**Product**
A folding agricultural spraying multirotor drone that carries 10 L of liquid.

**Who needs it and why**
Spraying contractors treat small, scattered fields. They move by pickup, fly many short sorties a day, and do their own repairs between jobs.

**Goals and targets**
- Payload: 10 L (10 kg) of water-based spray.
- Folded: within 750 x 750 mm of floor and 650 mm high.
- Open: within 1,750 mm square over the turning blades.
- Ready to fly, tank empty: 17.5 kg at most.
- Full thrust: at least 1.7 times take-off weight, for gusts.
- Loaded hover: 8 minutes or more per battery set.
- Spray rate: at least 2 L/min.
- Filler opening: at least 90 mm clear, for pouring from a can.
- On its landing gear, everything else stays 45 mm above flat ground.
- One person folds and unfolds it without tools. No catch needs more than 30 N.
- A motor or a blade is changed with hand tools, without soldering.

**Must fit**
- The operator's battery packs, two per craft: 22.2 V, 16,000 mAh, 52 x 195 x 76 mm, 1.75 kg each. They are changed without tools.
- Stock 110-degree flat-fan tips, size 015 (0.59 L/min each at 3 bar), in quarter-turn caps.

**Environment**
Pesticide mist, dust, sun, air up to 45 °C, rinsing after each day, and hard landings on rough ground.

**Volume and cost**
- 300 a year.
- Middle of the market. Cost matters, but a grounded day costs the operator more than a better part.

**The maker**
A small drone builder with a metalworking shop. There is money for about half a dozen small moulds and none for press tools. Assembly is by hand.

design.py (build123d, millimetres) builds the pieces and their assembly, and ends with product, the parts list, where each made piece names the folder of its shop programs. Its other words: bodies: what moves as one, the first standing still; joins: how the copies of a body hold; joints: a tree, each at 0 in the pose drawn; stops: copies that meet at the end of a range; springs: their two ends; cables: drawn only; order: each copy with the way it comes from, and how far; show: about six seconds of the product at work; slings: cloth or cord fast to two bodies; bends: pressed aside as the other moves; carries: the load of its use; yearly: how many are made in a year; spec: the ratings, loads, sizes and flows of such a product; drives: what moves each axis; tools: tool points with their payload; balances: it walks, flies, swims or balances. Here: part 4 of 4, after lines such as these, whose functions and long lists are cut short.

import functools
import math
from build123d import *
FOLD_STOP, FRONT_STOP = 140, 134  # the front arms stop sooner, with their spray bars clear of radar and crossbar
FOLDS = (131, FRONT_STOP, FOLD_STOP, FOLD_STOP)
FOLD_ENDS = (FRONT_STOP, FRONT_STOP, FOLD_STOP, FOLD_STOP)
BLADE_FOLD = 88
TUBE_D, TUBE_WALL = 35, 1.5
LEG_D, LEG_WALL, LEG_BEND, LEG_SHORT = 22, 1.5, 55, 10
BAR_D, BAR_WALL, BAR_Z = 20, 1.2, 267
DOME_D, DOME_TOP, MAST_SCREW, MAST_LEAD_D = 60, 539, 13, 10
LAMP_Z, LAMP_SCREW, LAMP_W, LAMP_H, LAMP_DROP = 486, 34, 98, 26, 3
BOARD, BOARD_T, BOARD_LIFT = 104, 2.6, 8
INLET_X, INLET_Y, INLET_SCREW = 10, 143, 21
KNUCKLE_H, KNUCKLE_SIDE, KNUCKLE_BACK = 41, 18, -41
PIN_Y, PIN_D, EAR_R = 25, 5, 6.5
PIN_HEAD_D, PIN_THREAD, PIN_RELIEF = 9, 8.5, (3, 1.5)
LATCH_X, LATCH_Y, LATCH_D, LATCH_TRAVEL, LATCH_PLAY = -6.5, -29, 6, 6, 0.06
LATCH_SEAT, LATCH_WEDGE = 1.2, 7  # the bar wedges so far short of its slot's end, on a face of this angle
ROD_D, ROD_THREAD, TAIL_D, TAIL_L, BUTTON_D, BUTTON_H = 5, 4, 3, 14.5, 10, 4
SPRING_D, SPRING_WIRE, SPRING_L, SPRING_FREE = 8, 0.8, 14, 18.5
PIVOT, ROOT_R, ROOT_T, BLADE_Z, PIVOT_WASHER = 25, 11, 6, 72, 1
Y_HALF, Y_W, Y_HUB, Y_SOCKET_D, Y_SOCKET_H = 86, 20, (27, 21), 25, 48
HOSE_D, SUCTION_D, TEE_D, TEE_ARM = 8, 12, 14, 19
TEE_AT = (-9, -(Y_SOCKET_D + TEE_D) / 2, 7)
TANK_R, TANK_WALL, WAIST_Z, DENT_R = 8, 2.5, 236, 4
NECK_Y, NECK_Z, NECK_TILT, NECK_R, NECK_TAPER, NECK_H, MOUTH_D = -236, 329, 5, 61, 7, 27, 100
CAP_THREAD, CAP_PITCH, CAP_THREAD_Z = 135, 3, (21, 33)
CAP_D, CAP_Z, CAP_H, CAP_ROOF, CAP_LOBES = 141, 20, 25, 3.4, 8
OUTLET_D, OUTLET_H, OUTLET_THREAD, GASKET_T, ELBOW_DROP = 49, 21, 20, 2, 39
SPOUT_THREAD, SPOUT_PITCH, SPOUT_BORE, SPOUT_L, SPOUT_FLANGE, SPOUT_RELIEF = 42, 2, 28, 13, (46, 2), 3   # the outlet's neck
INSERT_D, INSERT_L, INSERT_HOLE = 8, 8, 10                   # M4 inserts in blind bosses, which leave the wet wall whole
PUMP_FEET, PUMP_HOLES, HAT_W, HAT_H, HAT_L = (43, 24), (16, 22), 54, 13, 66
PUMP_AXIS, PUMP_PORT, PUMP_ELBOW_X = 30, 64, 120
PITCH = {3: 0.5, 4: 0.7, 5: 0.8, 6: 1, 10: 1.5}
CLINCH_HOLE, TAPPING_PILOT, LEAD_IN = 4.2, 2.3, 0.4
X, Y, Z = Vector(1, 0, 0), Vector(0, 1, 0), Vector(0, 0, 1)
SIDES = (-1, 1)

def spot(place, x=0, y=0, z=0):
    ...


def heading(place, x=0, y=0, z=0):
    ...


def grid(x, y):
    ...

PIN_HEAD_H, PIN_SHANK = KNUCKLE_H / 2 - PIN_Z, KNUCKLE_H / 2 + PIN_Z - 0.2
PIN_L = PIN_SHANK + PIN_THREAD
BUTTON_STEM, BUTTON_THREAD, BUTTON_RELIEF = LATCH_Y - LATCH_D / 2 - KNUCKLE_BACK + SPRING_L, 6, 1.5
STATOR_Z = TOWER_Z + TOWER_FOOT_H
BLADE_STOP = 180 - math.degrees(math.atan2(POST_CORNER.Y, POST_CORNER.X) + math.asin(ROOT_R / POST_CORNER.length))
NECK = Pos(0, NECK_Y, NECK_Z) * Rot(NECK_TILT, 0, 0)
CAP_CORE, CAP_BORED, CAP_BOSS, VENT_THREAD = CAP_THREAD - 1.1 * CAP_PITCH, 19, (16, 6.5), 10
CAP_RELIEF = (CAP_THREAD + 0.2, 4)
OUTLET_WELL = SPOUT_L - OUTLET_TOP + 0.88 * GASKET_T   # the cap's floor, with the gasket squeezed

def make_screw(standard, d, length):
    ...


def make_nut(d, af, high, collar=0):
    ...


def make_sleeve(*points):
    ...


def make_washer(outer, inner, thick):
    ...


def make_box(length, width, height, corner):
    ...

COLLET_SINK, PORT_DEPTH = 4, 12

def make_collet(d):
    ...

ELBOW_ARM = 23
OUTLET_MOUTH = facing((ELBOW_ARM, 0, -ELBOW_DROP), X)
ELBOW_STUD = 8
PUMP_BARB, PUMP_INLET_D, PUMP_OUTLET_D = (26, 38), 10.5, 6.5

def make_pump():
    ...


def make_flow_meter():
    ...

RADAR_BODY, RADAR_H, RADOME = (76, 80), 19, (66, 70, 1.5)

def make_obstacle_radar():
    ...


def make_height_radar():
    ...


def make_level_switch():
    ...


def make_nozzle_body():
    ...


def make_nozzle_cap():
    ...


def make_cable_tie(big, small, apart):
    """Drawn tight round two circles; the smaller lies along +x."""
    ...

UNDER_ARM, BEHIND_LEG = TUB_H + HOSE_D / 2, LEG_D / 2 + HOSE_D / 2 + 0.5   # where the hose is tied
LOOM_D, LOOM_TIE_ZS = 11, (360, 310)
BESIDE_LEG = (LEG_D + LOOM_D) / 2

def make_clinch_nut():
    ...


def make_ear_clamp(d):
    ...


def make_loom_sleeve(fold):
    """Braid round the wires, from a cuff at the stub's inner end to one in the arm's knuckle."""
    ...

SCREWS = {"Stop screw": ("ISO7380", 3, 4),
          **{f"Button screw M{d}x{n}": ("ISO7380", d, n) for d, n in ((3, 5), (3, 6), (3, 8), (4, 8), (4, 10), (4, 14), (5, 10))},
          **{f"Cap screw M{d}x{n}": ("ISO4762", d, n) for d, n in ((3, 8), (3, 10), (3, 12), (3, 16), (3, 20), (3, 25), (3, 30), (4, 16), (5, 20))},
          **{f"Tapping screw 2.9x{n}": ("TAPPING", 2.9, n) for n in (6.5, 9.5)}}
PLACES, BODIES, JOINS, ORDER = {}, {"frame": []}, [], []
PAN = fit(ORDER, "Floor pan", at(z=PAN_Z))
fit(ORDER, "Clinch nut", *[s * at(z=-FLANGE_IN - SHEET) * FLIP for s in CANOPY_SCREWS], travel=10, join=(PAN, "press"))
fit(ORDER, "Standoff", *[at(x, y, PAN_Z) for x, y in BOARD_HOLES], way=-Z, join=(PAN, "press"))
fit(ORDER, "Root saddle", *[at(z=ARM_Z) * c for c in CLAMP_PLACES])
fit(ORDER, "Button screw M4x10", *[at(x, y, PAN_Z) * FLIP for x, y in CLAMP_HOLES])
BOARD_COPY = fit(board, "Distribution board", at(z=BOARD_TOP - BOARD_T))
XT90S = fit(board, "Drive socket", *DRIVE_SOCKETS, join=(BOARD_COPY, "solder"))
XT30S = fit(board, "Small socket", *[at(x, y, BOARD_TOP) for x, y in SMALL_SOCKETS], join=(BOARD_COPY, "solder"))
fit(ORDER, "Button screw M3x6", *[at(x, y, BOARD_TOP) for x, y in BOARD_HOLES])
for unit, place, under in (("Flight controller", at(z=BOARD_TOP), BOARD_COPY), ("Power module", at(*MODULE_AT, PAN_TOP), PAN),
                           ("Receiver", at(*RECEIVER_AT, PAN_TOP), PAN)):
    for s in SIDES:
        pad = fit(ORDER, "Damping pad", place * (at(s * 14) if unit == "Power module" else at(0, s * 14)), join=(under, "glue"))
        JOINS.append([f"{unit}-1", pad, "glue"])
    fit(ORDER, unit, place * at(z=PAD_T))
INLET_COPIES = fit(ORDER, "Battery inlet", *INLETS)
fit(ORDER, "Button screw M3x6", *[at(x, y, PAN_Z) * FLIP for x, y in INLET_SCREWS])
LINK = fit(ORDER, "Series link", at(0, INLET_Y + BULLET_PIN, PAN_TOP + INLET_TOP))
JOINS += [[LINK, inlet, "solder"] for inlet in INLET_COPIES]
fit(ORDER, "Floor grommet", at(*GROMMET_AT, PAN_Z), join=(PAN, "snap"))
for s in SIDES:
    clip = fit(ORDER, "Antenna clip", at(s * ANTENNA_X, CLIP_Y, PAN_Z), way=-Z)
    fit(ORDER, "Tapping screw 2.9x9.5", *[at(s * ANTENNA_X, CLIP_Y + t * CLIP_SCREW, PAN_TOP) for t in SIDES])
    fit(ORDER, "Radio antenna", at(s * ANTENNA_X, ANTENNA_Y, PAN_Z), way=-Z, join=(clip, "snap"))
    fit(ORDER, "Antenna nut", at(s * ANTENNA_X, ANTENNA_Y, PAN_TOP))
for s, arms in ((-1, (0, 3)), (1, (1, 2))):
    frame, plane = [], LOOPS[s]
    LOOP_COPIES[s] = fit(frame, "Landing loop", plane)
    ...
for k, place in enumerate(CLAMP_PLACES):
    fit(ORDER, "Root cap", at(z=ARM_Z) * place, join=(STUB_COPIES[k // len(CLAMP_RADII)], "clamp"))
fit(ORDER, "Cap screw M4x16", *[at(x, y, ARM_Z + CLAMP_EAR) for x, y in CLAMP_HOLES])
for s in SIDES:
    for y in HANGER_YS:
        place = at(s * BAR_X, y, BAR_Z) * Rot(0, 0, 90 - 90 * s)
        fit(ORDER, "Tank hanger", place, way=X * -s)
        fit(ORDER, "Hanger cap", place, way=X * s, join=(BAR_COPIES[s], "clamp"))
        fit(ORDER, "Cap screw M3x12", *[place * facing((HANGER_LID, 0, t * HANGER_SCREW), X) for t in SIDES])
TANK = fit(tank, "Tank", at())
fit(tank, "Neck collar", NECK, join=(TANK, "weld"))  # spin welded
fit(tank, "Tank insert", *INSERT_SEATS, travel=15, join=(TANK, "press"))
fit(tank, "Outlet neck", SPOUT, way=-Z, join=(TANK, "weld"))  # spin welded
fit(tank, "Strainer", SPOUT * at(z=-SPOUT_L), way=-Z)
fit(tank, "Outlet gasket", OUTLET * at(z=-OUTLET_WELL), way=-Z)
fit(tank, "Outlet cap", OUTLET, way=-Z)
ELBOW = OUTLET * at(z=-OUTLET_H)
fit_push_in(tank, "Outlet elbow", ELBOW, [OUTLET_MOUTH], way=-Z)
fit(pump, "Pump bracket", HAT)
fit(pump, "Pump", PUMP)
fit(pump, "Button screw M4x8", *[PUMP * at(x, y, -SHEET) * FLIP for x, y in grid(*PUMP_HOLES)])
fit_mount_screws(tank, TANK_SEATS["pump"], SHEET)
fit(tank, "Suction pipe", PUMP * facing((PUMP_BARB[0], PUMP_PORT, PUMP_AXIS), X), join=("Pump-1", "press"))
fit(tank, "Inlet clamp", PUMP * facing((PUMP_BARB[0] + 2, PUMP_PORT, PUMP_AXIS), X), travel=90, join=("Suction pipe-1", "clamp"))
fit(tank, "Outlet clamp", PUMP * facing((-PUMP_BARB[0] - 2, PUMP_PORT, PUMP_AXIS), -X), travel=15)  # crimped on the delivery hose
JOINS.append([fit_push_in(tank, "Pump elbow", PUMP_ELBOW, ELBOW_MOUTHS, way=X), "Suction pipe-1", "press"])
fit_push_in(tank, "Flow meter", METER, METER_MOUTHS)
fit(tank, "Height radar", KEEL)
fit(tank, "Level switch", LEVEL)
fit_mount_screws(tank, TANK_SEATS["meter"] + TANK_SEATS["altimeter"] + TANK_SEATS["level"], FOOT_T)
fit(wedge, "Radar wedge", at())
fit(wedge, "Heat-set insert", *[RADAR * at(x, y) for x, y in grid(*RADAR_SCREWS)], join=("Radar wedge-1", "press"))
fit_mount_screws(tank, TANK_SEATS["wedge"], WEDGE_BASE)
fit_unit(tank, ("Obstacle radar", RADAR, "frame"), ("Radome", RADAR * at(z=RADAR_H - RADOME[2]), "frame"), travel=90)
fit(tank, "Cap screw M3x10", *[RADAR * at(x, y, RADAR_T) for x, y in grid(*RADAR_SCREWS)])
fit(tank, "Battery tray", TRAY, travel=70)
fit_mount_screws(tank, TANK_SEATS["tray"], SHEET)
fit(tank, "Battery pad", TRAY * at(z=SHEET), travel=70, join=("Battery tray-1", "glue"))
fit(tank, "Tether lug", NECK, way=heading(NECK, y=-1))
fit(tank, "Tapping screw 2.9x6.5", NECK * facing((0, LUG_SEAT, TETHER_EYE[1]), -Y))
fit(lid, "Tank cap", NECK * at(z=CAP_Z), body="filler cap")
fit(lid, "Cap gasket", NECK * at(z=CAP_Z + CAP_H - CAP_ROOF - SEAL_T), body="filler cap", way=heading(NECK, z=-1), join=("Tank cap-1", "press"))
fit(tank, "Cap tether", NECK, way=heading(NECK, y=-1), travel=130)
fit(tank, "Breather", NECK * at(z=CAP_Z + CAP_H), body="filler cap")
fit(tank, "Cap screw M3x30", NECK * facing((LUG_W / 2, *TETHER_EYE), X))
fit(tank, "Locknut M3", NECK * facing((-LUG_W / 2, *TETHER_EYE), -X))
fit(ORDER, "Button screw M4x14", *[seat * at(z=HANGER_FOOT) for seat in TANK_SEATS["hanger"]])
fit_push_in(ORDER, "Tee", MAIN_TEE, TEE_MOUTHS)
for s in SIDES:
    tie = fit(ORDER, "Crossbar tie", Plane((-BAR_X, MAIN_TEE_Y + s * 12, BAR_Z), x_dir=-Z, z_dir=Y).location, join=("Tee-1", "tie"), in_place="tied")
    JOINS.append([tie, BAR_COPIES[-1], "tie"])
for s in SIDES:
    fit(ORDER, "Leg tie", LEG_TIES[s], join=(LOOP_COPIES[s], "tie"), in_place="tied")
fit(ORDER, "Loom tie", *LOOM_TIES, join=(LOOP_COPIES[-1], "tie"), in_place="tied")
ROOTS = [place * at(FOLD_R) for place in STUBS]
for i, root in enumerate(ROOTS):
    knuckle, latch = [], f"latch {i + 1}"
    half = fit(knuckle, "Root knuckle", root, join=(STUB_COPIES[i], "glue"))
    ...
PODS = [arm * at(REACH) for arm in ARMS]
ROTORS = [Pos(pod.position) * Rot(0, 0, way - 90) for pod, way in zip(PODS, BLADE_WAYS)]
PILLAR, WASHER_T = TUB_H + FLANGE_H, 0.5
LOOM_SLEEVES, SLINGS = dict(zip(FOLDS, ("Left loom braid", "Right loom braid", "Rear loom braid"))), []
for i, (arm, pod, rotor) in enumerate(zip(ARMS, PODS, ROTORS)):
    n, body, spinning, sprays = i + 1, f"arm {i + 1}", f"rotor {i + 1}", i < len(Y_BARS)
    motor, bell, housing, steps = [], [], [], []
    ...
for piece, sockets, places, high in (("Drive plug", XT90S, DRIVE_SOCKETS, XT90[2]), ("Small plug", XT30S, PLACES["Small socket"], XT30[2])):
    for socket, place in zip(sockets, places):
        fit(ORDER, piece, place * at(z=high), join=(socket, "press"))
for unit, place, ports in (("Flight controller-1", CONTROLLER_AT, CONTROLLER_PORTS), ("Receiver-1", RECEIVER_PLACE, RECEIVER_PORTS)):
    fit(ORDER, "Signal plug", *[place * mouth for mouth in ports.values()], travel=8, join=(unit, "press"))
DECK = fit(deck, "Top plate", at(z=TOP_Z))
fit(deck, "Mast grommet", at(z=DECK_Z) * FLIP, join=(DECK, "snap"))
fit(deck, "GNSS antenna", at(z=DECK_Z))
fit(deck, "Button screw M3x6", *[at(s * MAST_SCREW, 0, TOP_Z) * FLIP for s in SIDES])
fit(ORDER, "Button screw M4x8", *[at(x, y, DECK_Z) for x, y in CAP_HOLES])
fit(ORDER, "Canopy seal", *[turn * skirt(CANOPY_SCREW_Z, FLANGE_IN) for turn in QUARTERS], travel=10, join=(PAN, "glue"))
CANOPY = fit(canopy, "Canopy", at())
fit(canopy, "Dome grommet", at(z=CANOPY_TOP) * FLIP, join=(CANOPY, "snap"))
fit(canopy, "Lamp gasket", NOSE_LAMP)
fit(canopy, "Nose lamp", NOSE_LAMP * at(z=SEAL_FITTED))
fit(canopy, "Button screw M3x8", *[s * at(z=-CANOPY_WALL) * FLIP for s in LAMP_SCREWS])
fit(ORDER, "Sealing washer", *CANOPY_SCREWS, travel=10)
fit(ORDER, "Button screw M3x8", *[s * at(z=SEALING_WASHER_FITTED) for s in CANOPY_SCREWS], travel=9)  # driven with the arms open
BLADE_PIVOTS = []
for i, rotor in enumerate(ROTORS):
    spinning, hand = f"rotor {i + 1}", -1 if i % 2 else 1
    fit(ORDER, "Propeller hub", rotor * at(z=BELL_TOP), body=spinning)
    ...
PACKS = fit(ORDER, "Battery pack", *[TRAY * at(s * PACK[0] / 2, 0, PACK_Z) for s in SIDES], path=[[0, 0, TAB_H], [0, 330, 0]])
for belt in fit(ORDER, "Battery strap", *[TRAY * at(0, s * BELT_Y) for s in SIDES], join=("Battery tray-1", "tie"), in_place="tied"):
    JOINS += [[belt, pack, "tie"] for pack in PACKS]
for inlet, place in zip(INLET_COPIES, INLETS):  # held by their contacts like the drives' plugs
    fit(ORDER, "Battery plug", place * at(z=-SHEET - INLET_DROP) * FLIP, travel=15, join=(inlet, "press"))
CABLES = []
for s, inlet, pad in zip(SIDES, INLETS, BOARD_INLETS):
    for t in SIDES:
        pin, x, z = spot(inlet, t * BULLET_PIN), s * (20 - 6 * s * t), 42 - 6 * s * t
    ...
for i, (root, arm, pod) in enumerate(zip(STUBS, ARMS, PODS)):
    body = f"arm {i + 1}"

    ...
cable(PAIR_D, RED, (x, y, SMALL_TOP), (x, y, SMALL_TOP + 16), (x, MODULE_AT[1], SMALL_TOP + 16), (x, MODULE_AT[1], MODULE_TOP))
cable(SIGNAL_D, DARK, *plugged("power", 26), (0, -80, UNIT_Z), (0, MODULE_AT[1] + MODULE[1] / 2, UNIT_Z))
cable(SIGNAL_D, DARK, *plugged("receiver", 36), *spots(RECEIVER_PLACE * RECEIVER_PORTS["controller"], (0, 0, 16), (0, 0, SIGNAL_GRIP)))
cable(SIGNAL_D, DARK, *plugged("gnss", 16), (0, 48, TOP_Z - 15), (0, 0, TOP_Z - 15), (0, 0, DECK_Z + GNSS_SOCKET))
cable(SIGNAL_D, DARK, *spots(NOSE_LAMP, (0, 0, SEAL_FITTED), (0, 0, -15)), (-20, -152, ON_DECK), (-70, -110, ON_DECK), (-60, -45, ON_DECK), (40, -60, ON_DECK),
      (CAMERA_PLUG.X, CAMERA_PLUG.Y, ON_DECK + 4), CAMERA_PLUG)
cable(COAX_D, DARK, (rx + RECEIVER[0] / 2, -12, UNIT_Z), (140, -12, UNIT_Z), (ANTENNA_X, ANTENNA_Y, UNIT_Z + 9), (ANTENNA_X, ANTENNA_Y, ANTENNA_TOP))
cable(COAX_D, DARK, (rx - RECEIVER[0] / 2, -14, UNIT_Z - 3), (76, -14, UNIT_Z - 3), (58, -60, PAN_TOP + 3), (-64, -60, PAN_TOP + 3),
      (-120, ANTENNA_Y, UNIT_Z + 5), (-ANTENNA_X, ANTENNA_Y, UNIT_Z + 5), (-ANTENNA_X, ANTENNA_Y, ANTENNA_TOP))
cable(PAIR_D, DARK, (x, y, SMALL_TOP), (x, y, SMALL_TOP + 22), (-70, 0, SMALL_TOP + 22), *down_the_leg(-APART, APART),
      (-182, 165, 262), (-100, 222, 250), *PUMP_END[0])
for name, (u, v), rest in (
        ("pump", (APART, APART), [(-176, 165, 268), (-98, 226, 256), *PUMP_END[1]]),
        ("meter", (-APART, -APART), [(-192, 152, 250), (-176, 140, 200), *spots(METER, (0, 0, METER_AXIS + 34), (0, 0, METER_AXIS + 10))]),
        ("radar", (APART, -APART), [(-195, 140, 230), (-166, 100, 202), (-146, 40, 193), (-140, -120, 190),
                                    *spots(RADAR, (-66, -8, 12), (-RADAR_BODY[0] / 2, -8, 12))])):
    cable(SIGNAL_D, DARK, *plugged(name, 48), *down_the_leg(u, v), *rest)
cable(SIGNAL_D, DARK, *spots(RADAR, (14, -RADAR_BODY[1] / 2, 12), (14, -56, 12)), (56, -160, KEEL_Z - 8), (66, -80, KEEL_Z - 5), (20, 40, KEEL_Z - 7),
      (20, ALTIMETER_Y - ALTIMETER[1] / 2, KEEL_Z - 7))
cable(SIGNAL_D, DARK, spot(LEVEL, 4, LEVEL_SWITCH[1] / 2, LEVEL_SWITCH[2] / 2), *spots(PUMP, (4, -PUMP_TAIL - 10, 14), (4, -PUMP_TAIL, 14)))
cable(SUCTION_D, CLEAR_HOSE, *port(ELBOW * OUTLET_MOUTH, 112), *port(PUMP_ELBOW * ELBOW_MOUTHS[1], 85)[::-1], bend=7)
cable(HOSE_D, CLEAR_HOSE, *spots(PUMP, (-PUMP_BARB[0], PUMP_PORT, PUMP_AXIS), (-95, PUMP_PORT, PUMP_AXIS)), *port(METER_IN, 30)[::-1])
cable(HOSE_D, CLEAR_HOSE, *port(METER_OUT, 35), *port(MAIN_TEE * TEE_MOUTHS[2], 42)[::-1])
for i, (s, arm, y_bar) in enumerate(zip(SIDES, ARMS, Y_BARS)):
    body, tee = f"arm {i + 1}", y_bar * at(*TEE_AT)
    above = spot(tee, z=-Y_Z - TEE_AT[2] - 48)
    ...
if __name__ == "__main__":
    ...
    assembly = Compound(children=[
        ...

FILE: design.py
        *[place * make_collet(HOSE_D) for place in PLACES["Nozzle body collet"]],  # Nozzle body collet
        *[place * make_collet(HOSE_D) for place in PLACES["Flow meter collet"]],  # Flow meter collet
        *[place * make_collet(SUCTION_D) for place in PLACES["Outlet elbow collet"]],  # Outlet elbow collet
        *[place * make_collet(SUCTION_D) for place in PLACES["Pump elbow collet"]],  # Pump elbow collet
        *[place * make_ear_clamp(SUCTION_D) for place in PLACES["Inlet clamp"]],  # Inlet clamp
        *[place * make_ear_clamp(HOSE_D) for place in PLACES["Outlet clamp"]],  # Outlet clamp
        *[place * make_washer(SUCTION_D, SUCTION_D - 2, PUMP_ELBOW_X - ELBOW_ARM + 12 - PUMP_BARB[0]) for place in PLACES["Suction pipe"]],  # Suction pipe
        *[place * make_pump() for place in PLACES["Pump"]],  # Pump
        *[place * make_flow_meter() for place in PLACES["Flow meter"]],  # Flow meter
        *[place * make_obstacle_radar() for place in PLACES["Obstacle radar"]],  # Obstacle radar
        *[place * make_box(*RADOME, 4) for place in PLACES["Radome"]],  # Radome
        *[place * make_height_radar() for place in PLACES["Height radar"]],  # Height radar
        *[place * make_level_switch() for place in PLACES["Level switch"]],  # Level switch
        *[place * make_nozzle_body() for place in PLACES["Nozzle body"]],  # Nozzle body
        *[place * make_nozzle_cap() for place in PLACES["Nozzle cap"]],  # Nozzle cap
        *[place * make_cable_tie(TUBE_D, HOSE_D, UNDER_ARM) for place in PLACES["Arm tie"]],  # Arm tie
        *[place * make_cable_tie(LEG_D, HOSE_D, BEHIND_LEG) for place in PLACES["Leg tie"]],  # Leg tie
        *[place * make_cable_tie(LEG_D, LOOM_D, BESIDE_LEG) for place in PLACES["Loom tie"]],  # Loom tie
        *[place * make_loom_sleeve(FOLDS[0]) for place in PLACES["Left loom braid"]],  # Left loom braid
        *[place * make_loom_sleeve(FOLDS[1]) for place in PLACES["Right loom braid"]],  # Right loom braid
        *[place * make_loom_sleeve(FOLDS[2]) for place in PLACES["Rear loom braid"]],  # Rear loom braid
        *[place * make_cable_tie(Y_SOCKET_D, TEE_D - 0.4, math.hypot(*TEE_AT[:2])) for place in PLACES["Tee tie"]],  # Tee tie
        *[place * make_cable_tie(BAR_D, TEE_D, (BAR_D + TEE_D) / 2) for place in PLACES["Crossbar tie"]],  # Crossbar tie
        *[place * make_nut(3, 5.5, 2.4, 1.6) for place in PLACES["Locknut M3"]],  # Locknut M3
        *[place * make_nut(4, 7, 3.2, 1.8) for place in PLACES["Locknut M4"]],  # Locknut M4
        *[place * make_washer(7, 3.2, WASHER_T) for place in PLACES["Washer M3"]],  # Washer M3
        *[place * make_clinch_nut() for place in PLACES["Clinch nut"]],  # Clinch nut
        *[place * make_washer(CLINCH_HOLE, 3, BOARD_LIFT) for place in PLACES["Standoff"]],  # Standoff
        *[place * make_sleeve((1.5, 0), (2, 0), (2, -4), (1.5, -4)) for place in PLACES["Heat-set insert"]],  # Heat-set insert
        *[place * make_screw(*SCREWS["Stop screw"]) for place in PLACES["Stop screw"]],  # Stop screw
        *[place * make_screw(*SCREWS["Button screw M3x5"]) for place in PLACES["Button screw M3x5"]],  # Button screw M3x5
        *[place * make_screw(*SCREWS["Button screw M3x6"]) for place in PLACES["Button screw M3x6"]],  # Button screw M3x6
        *[place * make_screw(*SCREWS["Button screw M3x8"]) for place in PLACES["Button screw M3x8"]],  # Button screw M3x8
        *[place * make_screw(*SCREWS["Button screw M4x8"]) for place in PLACES["Button screw M4x8"]],  # Button screw M4x8
        *[place * make_screw(*SCREWS["Button screw M4x10"]) for place in PLACES["Button screw M4x10"]],  # Button screw M4x10
        *[place * make_screw(*SCREWS["Button screw M4x14"]) for place in PLACES["Button screw M4x14"]],  # Button screw M4x14
        *[place * make_screw(*SCREWS["Button screw M5x10"]) for place in PLACES["Button screw M5x10"]],  # Button screw M5x10
        *[place * make_screw(*SCREWS["Cap screw M3x8"]) for place in PLACES["Cap screw M3x8"]],  # Cap screw M3x8
        *[place * make_screw(*SCREWS["Cap screw M3x10"]) for place in PLACES["Cap screw M3x10"]],  # Cap screw M3x10
        *[place * make_screw(*SCREWS["Cap screw M3x12"]) for place in PLACES["Cap screw M3x12"]],  # Cap screw M3x12
        *[place * make_screw(*SCREWS["Cap screw M3x16"]) for place in PLACES["Cap screw M3x16"]],  # Cap screw M3x16
        *[place * make_screw(*SCREWS["Cap screw M3x20"]) for place in PLACES["Cap screw M3x20"]],  # Cap screw M3x20
        *[place * make_screw(*SCREWS["Cap screw M3x25"]) for place in PLACES["Cap screw M3x25"]],  # Cap screw M3x25
        *[place * make_screw(*SCREWS["Cap screw M3x30"]) for place in PLACES["Cap screw M3x30"]],  # Cap screw M3x30
        *[place * make_screw(*SCREWS["Cap screw M4x16"]) for place in PLACES["Cap screw M4x16"]],  # Cap screw M4x16
        *[place * make_screw(*SCREWS["Cap screw M5x20"]) for place in PLACES["Cap screw M5x20"]],  # Cap screw M5x20
        *[place * make_screw(*SCREWS["Tapping screw 2.9x6.5"]) for place in PLACES["Tapping screw 2.9x6.5"]],  # Tapping screw 2.9x6.5
        *[place * make_screw(*SCREWS["Tapping screw 2.9x9.5"]) for place in PLACES["Tapping screw 2.9x9.5"]],  # Tapping screw 2.9x9.5
    ])


def made(material, finish, **words):
    return {"material": material, "finish": finish, **words}


def bought(name, finish, grams, material, **words):
    return {"bought": name, "finish": finish, "grams": grams, "material": material, **words}


def thread(d, start, end, male=False, pitch=None):
    return {"male": male, "d": d, "pitch": pitch or PITCH[d], "from": list(start), "to": list(end)}


ALLOY, TUBE_ALLOY, SHEET_ALLOY, STAINLESS = "aluminium 6061-T6", "aluminium 6063-T6", "aluminium 5052-H32", "stainless steel 303"
BLACK, ANODISED, BLACK_PLASTIC, RUBBER = "#1c1d20 paint", "black anodised", "#202124 plastic", "black rubber"
NOZZLE = "spray nozzle with 8 mm push-in inlet, diaphragm drip stop, quarter-turn cap and 110-015 flat-fan tip"
RADAR_UNIT = "24 GHz obstacle radar 12 V 2 W"
PUSH_IN = {"Outlet elbow": "swivel push-in elbow M20 x 1.5 with captive O-ring, for 12 mm hose", "Pump elbow": "push-in elbow for 12 mm hose",
           "Tee": "push-in tee for 8 mm hose", "Flow meter": "pulse flow meter 0.2 to 6 L/min 5 V", "Nozzle body": NOZZLE}
MOTOR = "frameless outrunner motor 7620, 100 rpm/V, 50 V 80 A"

MADE = {
    "Landing loop": made("aluminium 6061-T4", BLACK), "Crossbar": made(ALLOY, BLACK), "Stub A": made(ALLOY, BLACK),
    "Floor pan": made(SHEET_ALLOY, ANODISED), "Top plate": made(ALLOY, ANODISED), "Root saddle": made(ALLOY, ANODISED), "Root cap": made(ALLOY, ANODISED),
    "Canopy": made("ASA", "#f6cf0a plastic"), "Canopy seal": made("foam", RUBBER), "Distribution board": made("FR4", "black plastic"),
    "Series link": made("copper", "tin"), "Corner seal": made("foam", RUBBER),
    "Lamp gasket": made("foam", RUBBER), "Antenna clip": made("PA12", BLACK_PLASTIC),
    "Root knuckle": made(ALLOY, ANODISED), "Arm knuckle": made(ALLOY, ANODISED),
    "Hinge pin": made("stainless steel 420", "stainless steel", threads=[thread(4, Z * (-PIN_SHANK - PIN_RELIEF[1]), Z * -PIN_L, True)]),
    "Latch bar": made("stainless steel 420", "stainless steel", threads=[thread(ROD_THREAD, (0, -LATCH_D / 2, 0), (0, LATCH_D / 2, 0))]),
    "Latch button": made(STAINLESS, "stainless steel", threads=[thread(ROD_THREAD, Z * -BUTTON_RELIEF, Z * -BUTTON_THREAD, True)]),
    "Latch spring": made("stainless steel 304", "stainless steel"),
    "Pod tub": made(ALLOY, ANODISED), "Pod top": made(ALLOY, ANODISED), "Pod clamp": made(ALLOY, ANODISED),
    "Bearing tower": made(ALLOY, "aluminium"), "Bearing spacer": made(ALLOY, "aluminium"), "Motor shaft": made(STAINLESS, "stainless steel"),
    "Motor bell": made(ALLOY, ANODISED), "Propeller hub": made(ALLOY, ANODISED), "Hub strap": made(ALLOY, ANODISED),
    "Blade bush": made(STAINLESS, "stainless steel"),
    "Blade CCW": made("PA6-GF30", "#34363b plastic"), "Blade CW": made("PA6-GF30", "#34363b plastic"),
    "Rod flange": made("PA6-GF30", BLACK_PLASTIC), "Rod sleeve": made("rubber EPDM", RUBBER), "Drop rod": made(TUBE_ALLOY, ANODISED),
    "Y bar": made("PA6-GF30", "#2b2d31 plastic"),
    "Tank": made("HDPE", "#e9ebe6 plastic"),
    "Neck collar": made("HDPE", BLACK_PLASTIC, threads=[thread(CAP_THREAD, Z * CAP_THREAD_Z[0], Z * CAP_THREAD_Z[1], True, CAP_PITCH)]),
    "Tank cap": made("PP", BLACK_PLASTIC, threads=[thread(CAP_THREAD, Z * 0, Z * (CAP_BORED - CAP_RELIEF[1]), False, CAP_PITCH)]),
    "Cap gasket": made("foam", RUBBER), "Cap tether": made("PA12", BLACK_PLASTIC, flexible=True), "Tether lug": made("PA12", BLACK_PLASTIC),
    "Outlet neck": made("HDPE", "#e9ebe6 plastic", threads=[thread(SPOUT_THREAD, Z * (-SPOUT_FLANGE[1] - SPOUT_RELIEF), Z * -SPOUT_L, True, SPOUT_PITCH)]),
    "Outlet cap": made("acetal (POM)", BLACK_PLASTIC, threads=[thread(SPOUT_THREAD, Z * 0, Z * (SPOUT_RELIEF - OUTLET_WELL), False, SPOUT_PITCH)]),
    "Outlet gasket": made("rubber EPDM", RUBBER),
    "Tank hanger": made(ALLOY, ANODISED), "Hanger cap": made(ALLOY, ANODISED), "Battery tray": made(SHEET_ALLOY, ANODISED), "Battery pad": made("foam", RUBBER),
    "Pump bracket": made(SHEET_ALLOY, ANODISED), "Radar wedge": made("PA12", BLACK_PLASTIC)}
BOUGHT = {
    **{name: {"bought": f"{standard} {'M' * (standard != 'TAPPING')}{d}x{length}", "finish": "stainless steel"} for name, (standard, d, length) in SCREWS.items()},
    **{f"Locknut M{d}": {"bought": f"ISO10511 M{d}", "finish": "stainless steel"} for d in (3, 4)}, "Antenna nut": {"bought": "ISO4035 M6"},
    "Clinch nut": {"bought": "CLINCH M3"}, "Standoff": {"bought": f"STANDOFF M3x{BOARD_LIFT}"}, "Heat-set insert": {"bought": "INSERT M3x4"},
    "Stator dowel": {"bought": "ISO2338 3x10"}, "Pod dowel": {"bought": "ISO2338 3x10"}, "Washer M3": {"bought": "ISO7089 M3", "finish": "stainless steel"},
    **{name: bought("stainless blind rivet 4 x 8, ISO 15983", "stainless steel", 0.9, "stainless steel 304", set=True) for name in ("Root rivet", "Arm rivet")},
    "Bearing outer ring": {"bought": "BEARING 6901"}, "Bearing inner ring": {"bought": "BEARING 6901"},
    "Shaft washer": bought("washer DIN 9021 M5", "stainless steel", 1.4, "stainless steel 304"),
    "Mount washer": bought("washer DIN 9021 M4", "stainless steel", 0.8, "stainless steel 304"),
    "Wave spring": bought("multi-turn wave washer 12 x 16, free height 4, 40 N", "stainless steel", 0.6, "stainless spring steel 301"),
    "Sealing washer": bought("rubber sealing washer 3.2 x 7 x 1", RUBBER, 0.05, "rubber EPDM"),
    "Fold spring": bought("three nested disc springs DIN 2093 12 x 4.2 x 0.6, free height 2.2, 1650 N at 1.9", "stainless steel", 1.4,
                          "stainless spring steel 301"),
    "Blade spring": bought("wave spring 8.4 x 13, free height 1.7, 60 N at 0.7", "stainless steel", 0.2, "stainless spring steel 301"),
    "Blade washer": bought("nylon thrust washer 8.4 x 20 x 1", BLACK_PLASTIC, 0.3, "PA6"),
    "Hinge bush": bought("flanged fibre-filled polymer plain bearing 5 x 7 x 5, 80 MPa", "#55565a plastic", 0.2, "PA6-GF30"),
    "Arm tube": bought("woven carbon fibre tube 35 x 32, cut and drilled", "#2a2b2e plastic", 55, "carbon fibre"),
    "Stator": bought(MOTOR, "copper", 235, "electrical steel M270-35A"),
    "Magnet ring": bought(MOTOR, BLACK, 115, "mild steel S235"),
    "Speed controller": bought("potted field-oriented speed controller 12S 80 A, with its leads and a phase socket", BLACK_PLASTIC, 90, "epoxy"),
    "Phase plug": bought("keyed three-pole 4 mm bullet plug 80 A", "#f0b81c plastic", 5, "PA6"),
    "Green lamp": bought("sealed LED navigation lamp, green, 12 V 1 W", "#cfe8d4 plastic", 6, "PC"),
    "Red lamp": bought("sealed LED navigation lamp, red, 12 V 1 W", "#e0483c plastic", 6, "PC"),
    "Flight controller": bought("spraying flight controller with IMU and barometer 5 V 3 W", "dark grey paint", 60, ALLOY),
    "Power module": bought("power module 60 V in, 12 V and 5 V out, with fuse", BLACK_PLASTIC, 40, "ABS"),
    "Receiver": bought("2.4 GHz radio and video receiver 12 V 2 W", BLACK_PLASTIC, 20, "ABS"),
    "Damping pad": bought("self-adhesive damping foam pad 24 x 24 x 3", RUBBER, 0.4, "foam"),
    "GNSS antenna": bought("GNSS receiver and compass 5 V 0.5 W, on a mast with brass inserts", "#3a3c42 plastic", 45, "ASA",
                           threads=[thread(3, X * s * MAST_SCREW, (s * MAST_SCREW, 0, 5)) for s in SIDES]),
    "Nose lamp": bought("camera with twin LED work lamps 12 V 4 W", "#2c2e33 plastic", 50, ALLOY,
                        threads=[thread(3, X * s * LAMP_SCREW, (s * LAMP_SCREW, 0, 8)) for s in SIDES]),
    "Radio antenna": bought("2.4 GHz hinged dipole antenna with bulkhead socket", BLACK_PLASTIC, 14, "ABS", threads=[thread(6, Z * 0, Z * 6, True)]),
    "Drive socket": bought("XT90 board socket 90 A", "#f0b81c plastic", 7, "PA6"), "Drive plug": bought("XT90 plug 90 A", "#f0b81c plastic", 7, "PA6"),
    "Signal plug": bought("keyed latching signal plug, 1.25 mm pitch", "white plastic", 0.3, "PA6"),
    "Small socket": bought("XT30 board socket 30 A", "#f0b81c plastic", 1, "PA6"), "Small plug": bought("XT30 plug 30 A", "#f0b81c plastic", 1, "PA6"),
    "Battery inlet": bought("keyed panel socket with 8 mm bullets, 180 A, 300 A for a minute", "#f0b81c plastic", 20, "PA6",
                            threads=[thread(3, X * s * INLET_SCREW, (s * INLET_SCREW, 0, 5)) for s in SIDES]),
    "Battery plug": bought("keyed anti-spark plug with 8 mm bullets, 180 A, 300 A for a minute", "#f0b81c plastic", 18, "PA6"),
    "Battery pack": bought("semi-solid lithium battery pack 6S 22.2 V 16000 mAh, 260 A peak, with protection board and thermistor", "#cfd0cc plastic", 1750, "PVC"),
    "Battery strap": bought("hook-and-loop battery strap 20 mm", "#c9cac6 fabric", 8, "webbing", flexible=True),
    **{name: bought("expanding braided polyester cable sleeve 22 to 32 mm", "black fabric", 5, "fabric") for name in LOOM_SLEEVES.values()},
    "Floor grommet": bought("rubber cable grommet for a 20 mm hole", RUBBER, 2, "rubber EPDM"),
    "Phase grommet": bought("rubber cable grommet for a 10.5 mm hole", RUBBER, 0.3, "rubber EPDM"),
    "Dome grommet": bought("rubber grommet for a 64 mm hole, bore 59", RUBBER, 3, "rubber EPDM"),
    "Mast grommet": bought("rubber cable grommet for a 10 mm hole", RUBBER, 0.3, "rubber EPDM"),
    "Stub grommet": bought("rubber tube-end grommet for a 31 mm bore", RUBBER, 4, "rubber EPDM"),
    "Tank insert": bought("thick-walled knurled heat-set insert M4, 8 x 8, for polyethylene", "brass", 2.4, "brass C360",
                          threads=[thread(4, Z * 0, Z * -INSERT_L)]),
    "Breather": bought("tank breather valve M10 with captive O-ring", BLACK_PLASTIC, 4, "PP", threads=[thread(VENT_THREAD, Z * 0, Z * -7, True)]),
    "Strainer": bought("lipped basket strainer 32 mm with 50 mesh screen", "white plastic", 5, "PP"),
    "Outlet elbow": bought(PUSH_IN["Outlet elbow"], BLACK_PLASTIC, 18, "acetal (POM)",
                           threads=[thread(OUTLET_THREAD, Z * 0, Z * ELBOW_STUD, True, 1.5)]),
    "Pump elbow": bought(PUSH_IN["Pump elbow"], BLACK_PLASTIC, 15, "acetal (POM)"),
    "Tee": bought(PUSH_IN["Tee"], BLACK_PLASTIC, 8, "acetal (POM)"),
    **{f"{piece} collet": bought(name, "#2f7fe0 plastic", 0.5, "acetal (POM)") for piece, name in PUSH_IN.items()},
    "Inlet clamp": bought("single-ear hose clip 13.3 mm", "stainless steel", 1.5, "stainless steel 304"),
    "Outlet clamp": bought("single-ear hose clip 9 mm", "stainless steel", 1, "stainless steel 304"),
    "Suction pipe": bought("polyurethane pipe 12 x 10", "clear", 4, "TPU"),
    "Pump": bought("brushless diaphragm pump 48 V 60 W, 5 L/min, 0.35 MPa, IP67", BLACK_PLASTIC, 388, "PA6-GF30",
                   threads=[thread(4, (x, y, 0), (x, y, 8)) for x, y in grid(*PUMP_HOLES)]),
    "Flow meter": bought(PUSH_IN["Flow meter"], BLACK_PLASTIC, 25, "acetal (POM)"),
    "Obstacle radar": bought(RADAR_UNIT, BLACK_PLASTIC, 110, "PC"), "Radome": bought(RADAR_UNIT, "#77797a plastic", 8, "PC"),
    "Height radar": bought("24 GHz height radar 12 V 2 W", BLACK_PLASTIC, 60, "PC"),
    "Level switch": bought("sealed capacitive level switch 5 V, reads through a plastic wall", BLACK_PLASTIC, 12, "ABS"),
    "Nozzle body": bought(NOZZLE, BLACK_PLASTIC, 36, "PP"), "Nozzle cap": bought(NOZZLE, "#10b48a plastic", 9, "acetal (POM)"),
    **{name: bought("nylon cable tie 3.5 mm", BLACK_PLASTIC, 0.5, "PA6", flexible=True) for name in ("Arm tie", "Leg tie", "Loom tie", "Tee tie", "Crossbar tie")}}

FOLDING, LATCHES, TURNING = ([f"{kind} {i + 1}" for i in range(4)] for kind in ("fold", "latch", "rotor"))
PRESSED = dict.fromkeys(LATCHES, LATCH_TRAVEL)
OPEN = {name: -fold for name, fold in zip(FOLDING, FOLDS)}
SPREAD = {name: -s * BLADE_FOLD for i, s, name, *_ in BLADE_PIVOTS}
JOINTS, STOPS = [], []
for i, root in enumerate(ROOTS):
    n = i + 1
    JOINTS += [{"name": LATCHES[i], "type": "slide", "on": "frame", "moves": LATCHES[i], "at": spot(root, LATCH_X, LATCH_Y), "axis": heading(root, y=1),
                "range": [0, LATCH_TRAVEL]},
               {"name": FOLDING[i], "type": "hinge", "on": "frame", "moves": f"arm {n}", "at": spot(root, 0, PIN_Y), "axis": Z,
                # Open, the latch locks it; folded, the friction that the disc springs give holds it.
                "range": [-FOLDS[i], FOLD_ENDS[i] - FOLDS[i]], "after": {LATCHES[i]: LATCH_TRAVEL}, "holds_by": [f"Hinge pin-{n}", f"Hinge bush-{2 * n}"]},
               {"name": TURNING[i], "type": "hinge", "on": f"arm {n}", "moves": TURNING[i], "at": spot(PODS[i], z=STATOR_Z), "axis": -Z if i % 2 else Z,
                "after": {**PRESSED, **OPEN}}]
    folded_on = "Stop screw" if FOLD_ENDS[i] == FRONT_STOP else "Root knuckle"
    STOPS += [{"joint": FOLDING[i], "at": end - FOLDS[i], "between": [f"Arm knuckle-{n}", f"{piece}-{n}"]}
              for end, piece in ((0, "Root knuckle"), (FOLD_ENDS[i], folded_on))]
    STOPS += [{"joint": LATCHES[i], "at": end, "between": [f"Latch bar-{n}", f"Root knuckle-{n}"]} for end in (0, LATCH_TRAVEL)]
JOINTS.append({"name": "filler cap", "type": "screw", "on": "frame", "moves": "filler cap", "at": NECK.position, "axis": heading(NECK, z=1),
               "pitch": CAP_PITCH, "range": [0, 360 * (CAP_THREAD_Z[1] - CAP_Z + 1) / CAP_PITCH], "comes_out": True})
for i, s, name, pivot, washer, copy in BLADE_PIVOTS:
    ends = [SPREAD[name] - BLADE_STOP + 0.2, SPREAD[name] + BLADE_STOP - 0.2]
    JOINTS.append({"name": name, "type": "hinge", "on": TURNING[i], "moves": name, "at": pivot, "axis": Z, "range": ends,
                   "after": {**PRESSED, **OPEN}, "holds_by": [washer, copy]})
    STOPS += [{"joint": name, "at": end, "between": [copy, f"Propeller hub-{i + 1}"]} for end in ends]

product = {
    "name": "Folding 10 L crop-spraying quadcopter",
    "yearly": 300,
    "pieces": {**{name: {"folder": name.lower().replace(" ", "_"), **words} for name, words in MADE.items()}, **BOUGHT},
    "bodies": BODIES,
    "joins": JOINS,
    "joints": JOINTS,
    "stops": STOPS,
    "slings": SLINGS,
    "bends": [["Cap tether-1", "Tank cap-1"], ["Cap tether-1", "Breather-1"]],
    "springs": [{"copy": f"Latch spring-{i + 1}", "from": ["frame", spot(root, LATCH_X, KNUCKLE_BACK)],
                 "to": [LATCHES[i], spot(root, LATCH_X, KNUCKLE_BACK - SPRING_L)]} for i, root in enumerate(ROOTS)],
    # Direct drive: 0.095 N m/A gives 2.5 N m at 26 A and 6 N m at 63 A. A rotor lifts 63 N at 2800 rpm (2.2 N m, loaded hover)
    # and 120 N at 3900 rpm (4.3 N m), about twice its share of the take-off weight.
    "drives": [{"joint": name, "by": [f"Stator-{i + 1}", f"Magnet ring-{i + 1}"], "rated": 2.5, "peak": 6, "speed": 23400, "brake": False}
               for i, name in enumerate(TURNING)],
    "tools": [{"on": TANK, "at": [0, 0, WAIST_Z], "payload_kg": 10}],
    "balances": True,
    "carries": [{"on": [TANK], "newtons": 100}],
    # Rails   44.4 V (50.4 full), 70 A in loaded hover, 190 A at full thrust, 252 A with all four drives at their peak: two 6S packs, 6 AWG
    #         leads, anti-spark plugs with 8 mm bullets (300 A for a minute), a copper series link, and the distribution board (260 A).
    #         The packs have their protection boards; as on all such craft there is no main fuse, since one that blew would drop it.
    #         12 V 2 A and 5 V 3 A: power module, behind a 3 A fuse and an XT30 on the board.
    # Motors  each has an 80 A speed controller in its pod, set to 63 A at most, fed by an XT90 and a 12 AWG pair; three 14 AWG phase wires
    #         with an 80 A plug; a signal lead from the flight controller. No brake or encoder. The controller feeds the pod's lamp.
    # Pump    44.4 V 2 A from the board (5 A fuse, XT30); its driver is built in and takes a pulse from the flight controller.
    #         Spare cores of that signal lead feed the tank's level switch and bring back its signal; without it the drives don't start.
    # Sensors flow meter, the two radars (one CAN chain), GNSS and receiver plug into the flight controller, which feeds them;
    #         the nose camera with its lamps and the two antennas plug into the receiver. Sealed units come with their leads potted in.
    # Stop    there is no button: the remote disarms the controllers, and pulling either battery plug opens the supply.
    "cables": CABLES,
    "order": ORDER,
    "show": [{"move": PRESSED, "seconds": 0.3}, {"move": OPEN, "seconds": 1.8}, {"move": dict.fromkeys(LATCHES, LATCH_SEAT), "seconds": 0.2},
             {"move": SPREAD, "seconds": 1}, {"light": True, "move": dict.fromkeys(TURNING, 1440), "seconds": 3, "steady": True}],
    "spec": {"grams": 14500, "volts": 44.4,
             # Full thrust; it acts on all four rotors at once, with the arms open.
             "loads": [{"on": f"Propeller hub-{i + 1}", "newtons": 120, "way": [0, 0, 1], "at": spot(rotor, z=BLADE_Z)} for i, rotor in enumerate(ROTORS)],
             "flows": [{"of": "water", "bar": 0.03, "in": spot(NECK, z=NECK_H - 10), "out": spot(ELBOW * OUTLET_MOUTH, z=-PORT_DEPTH), "bore": 4}]}}
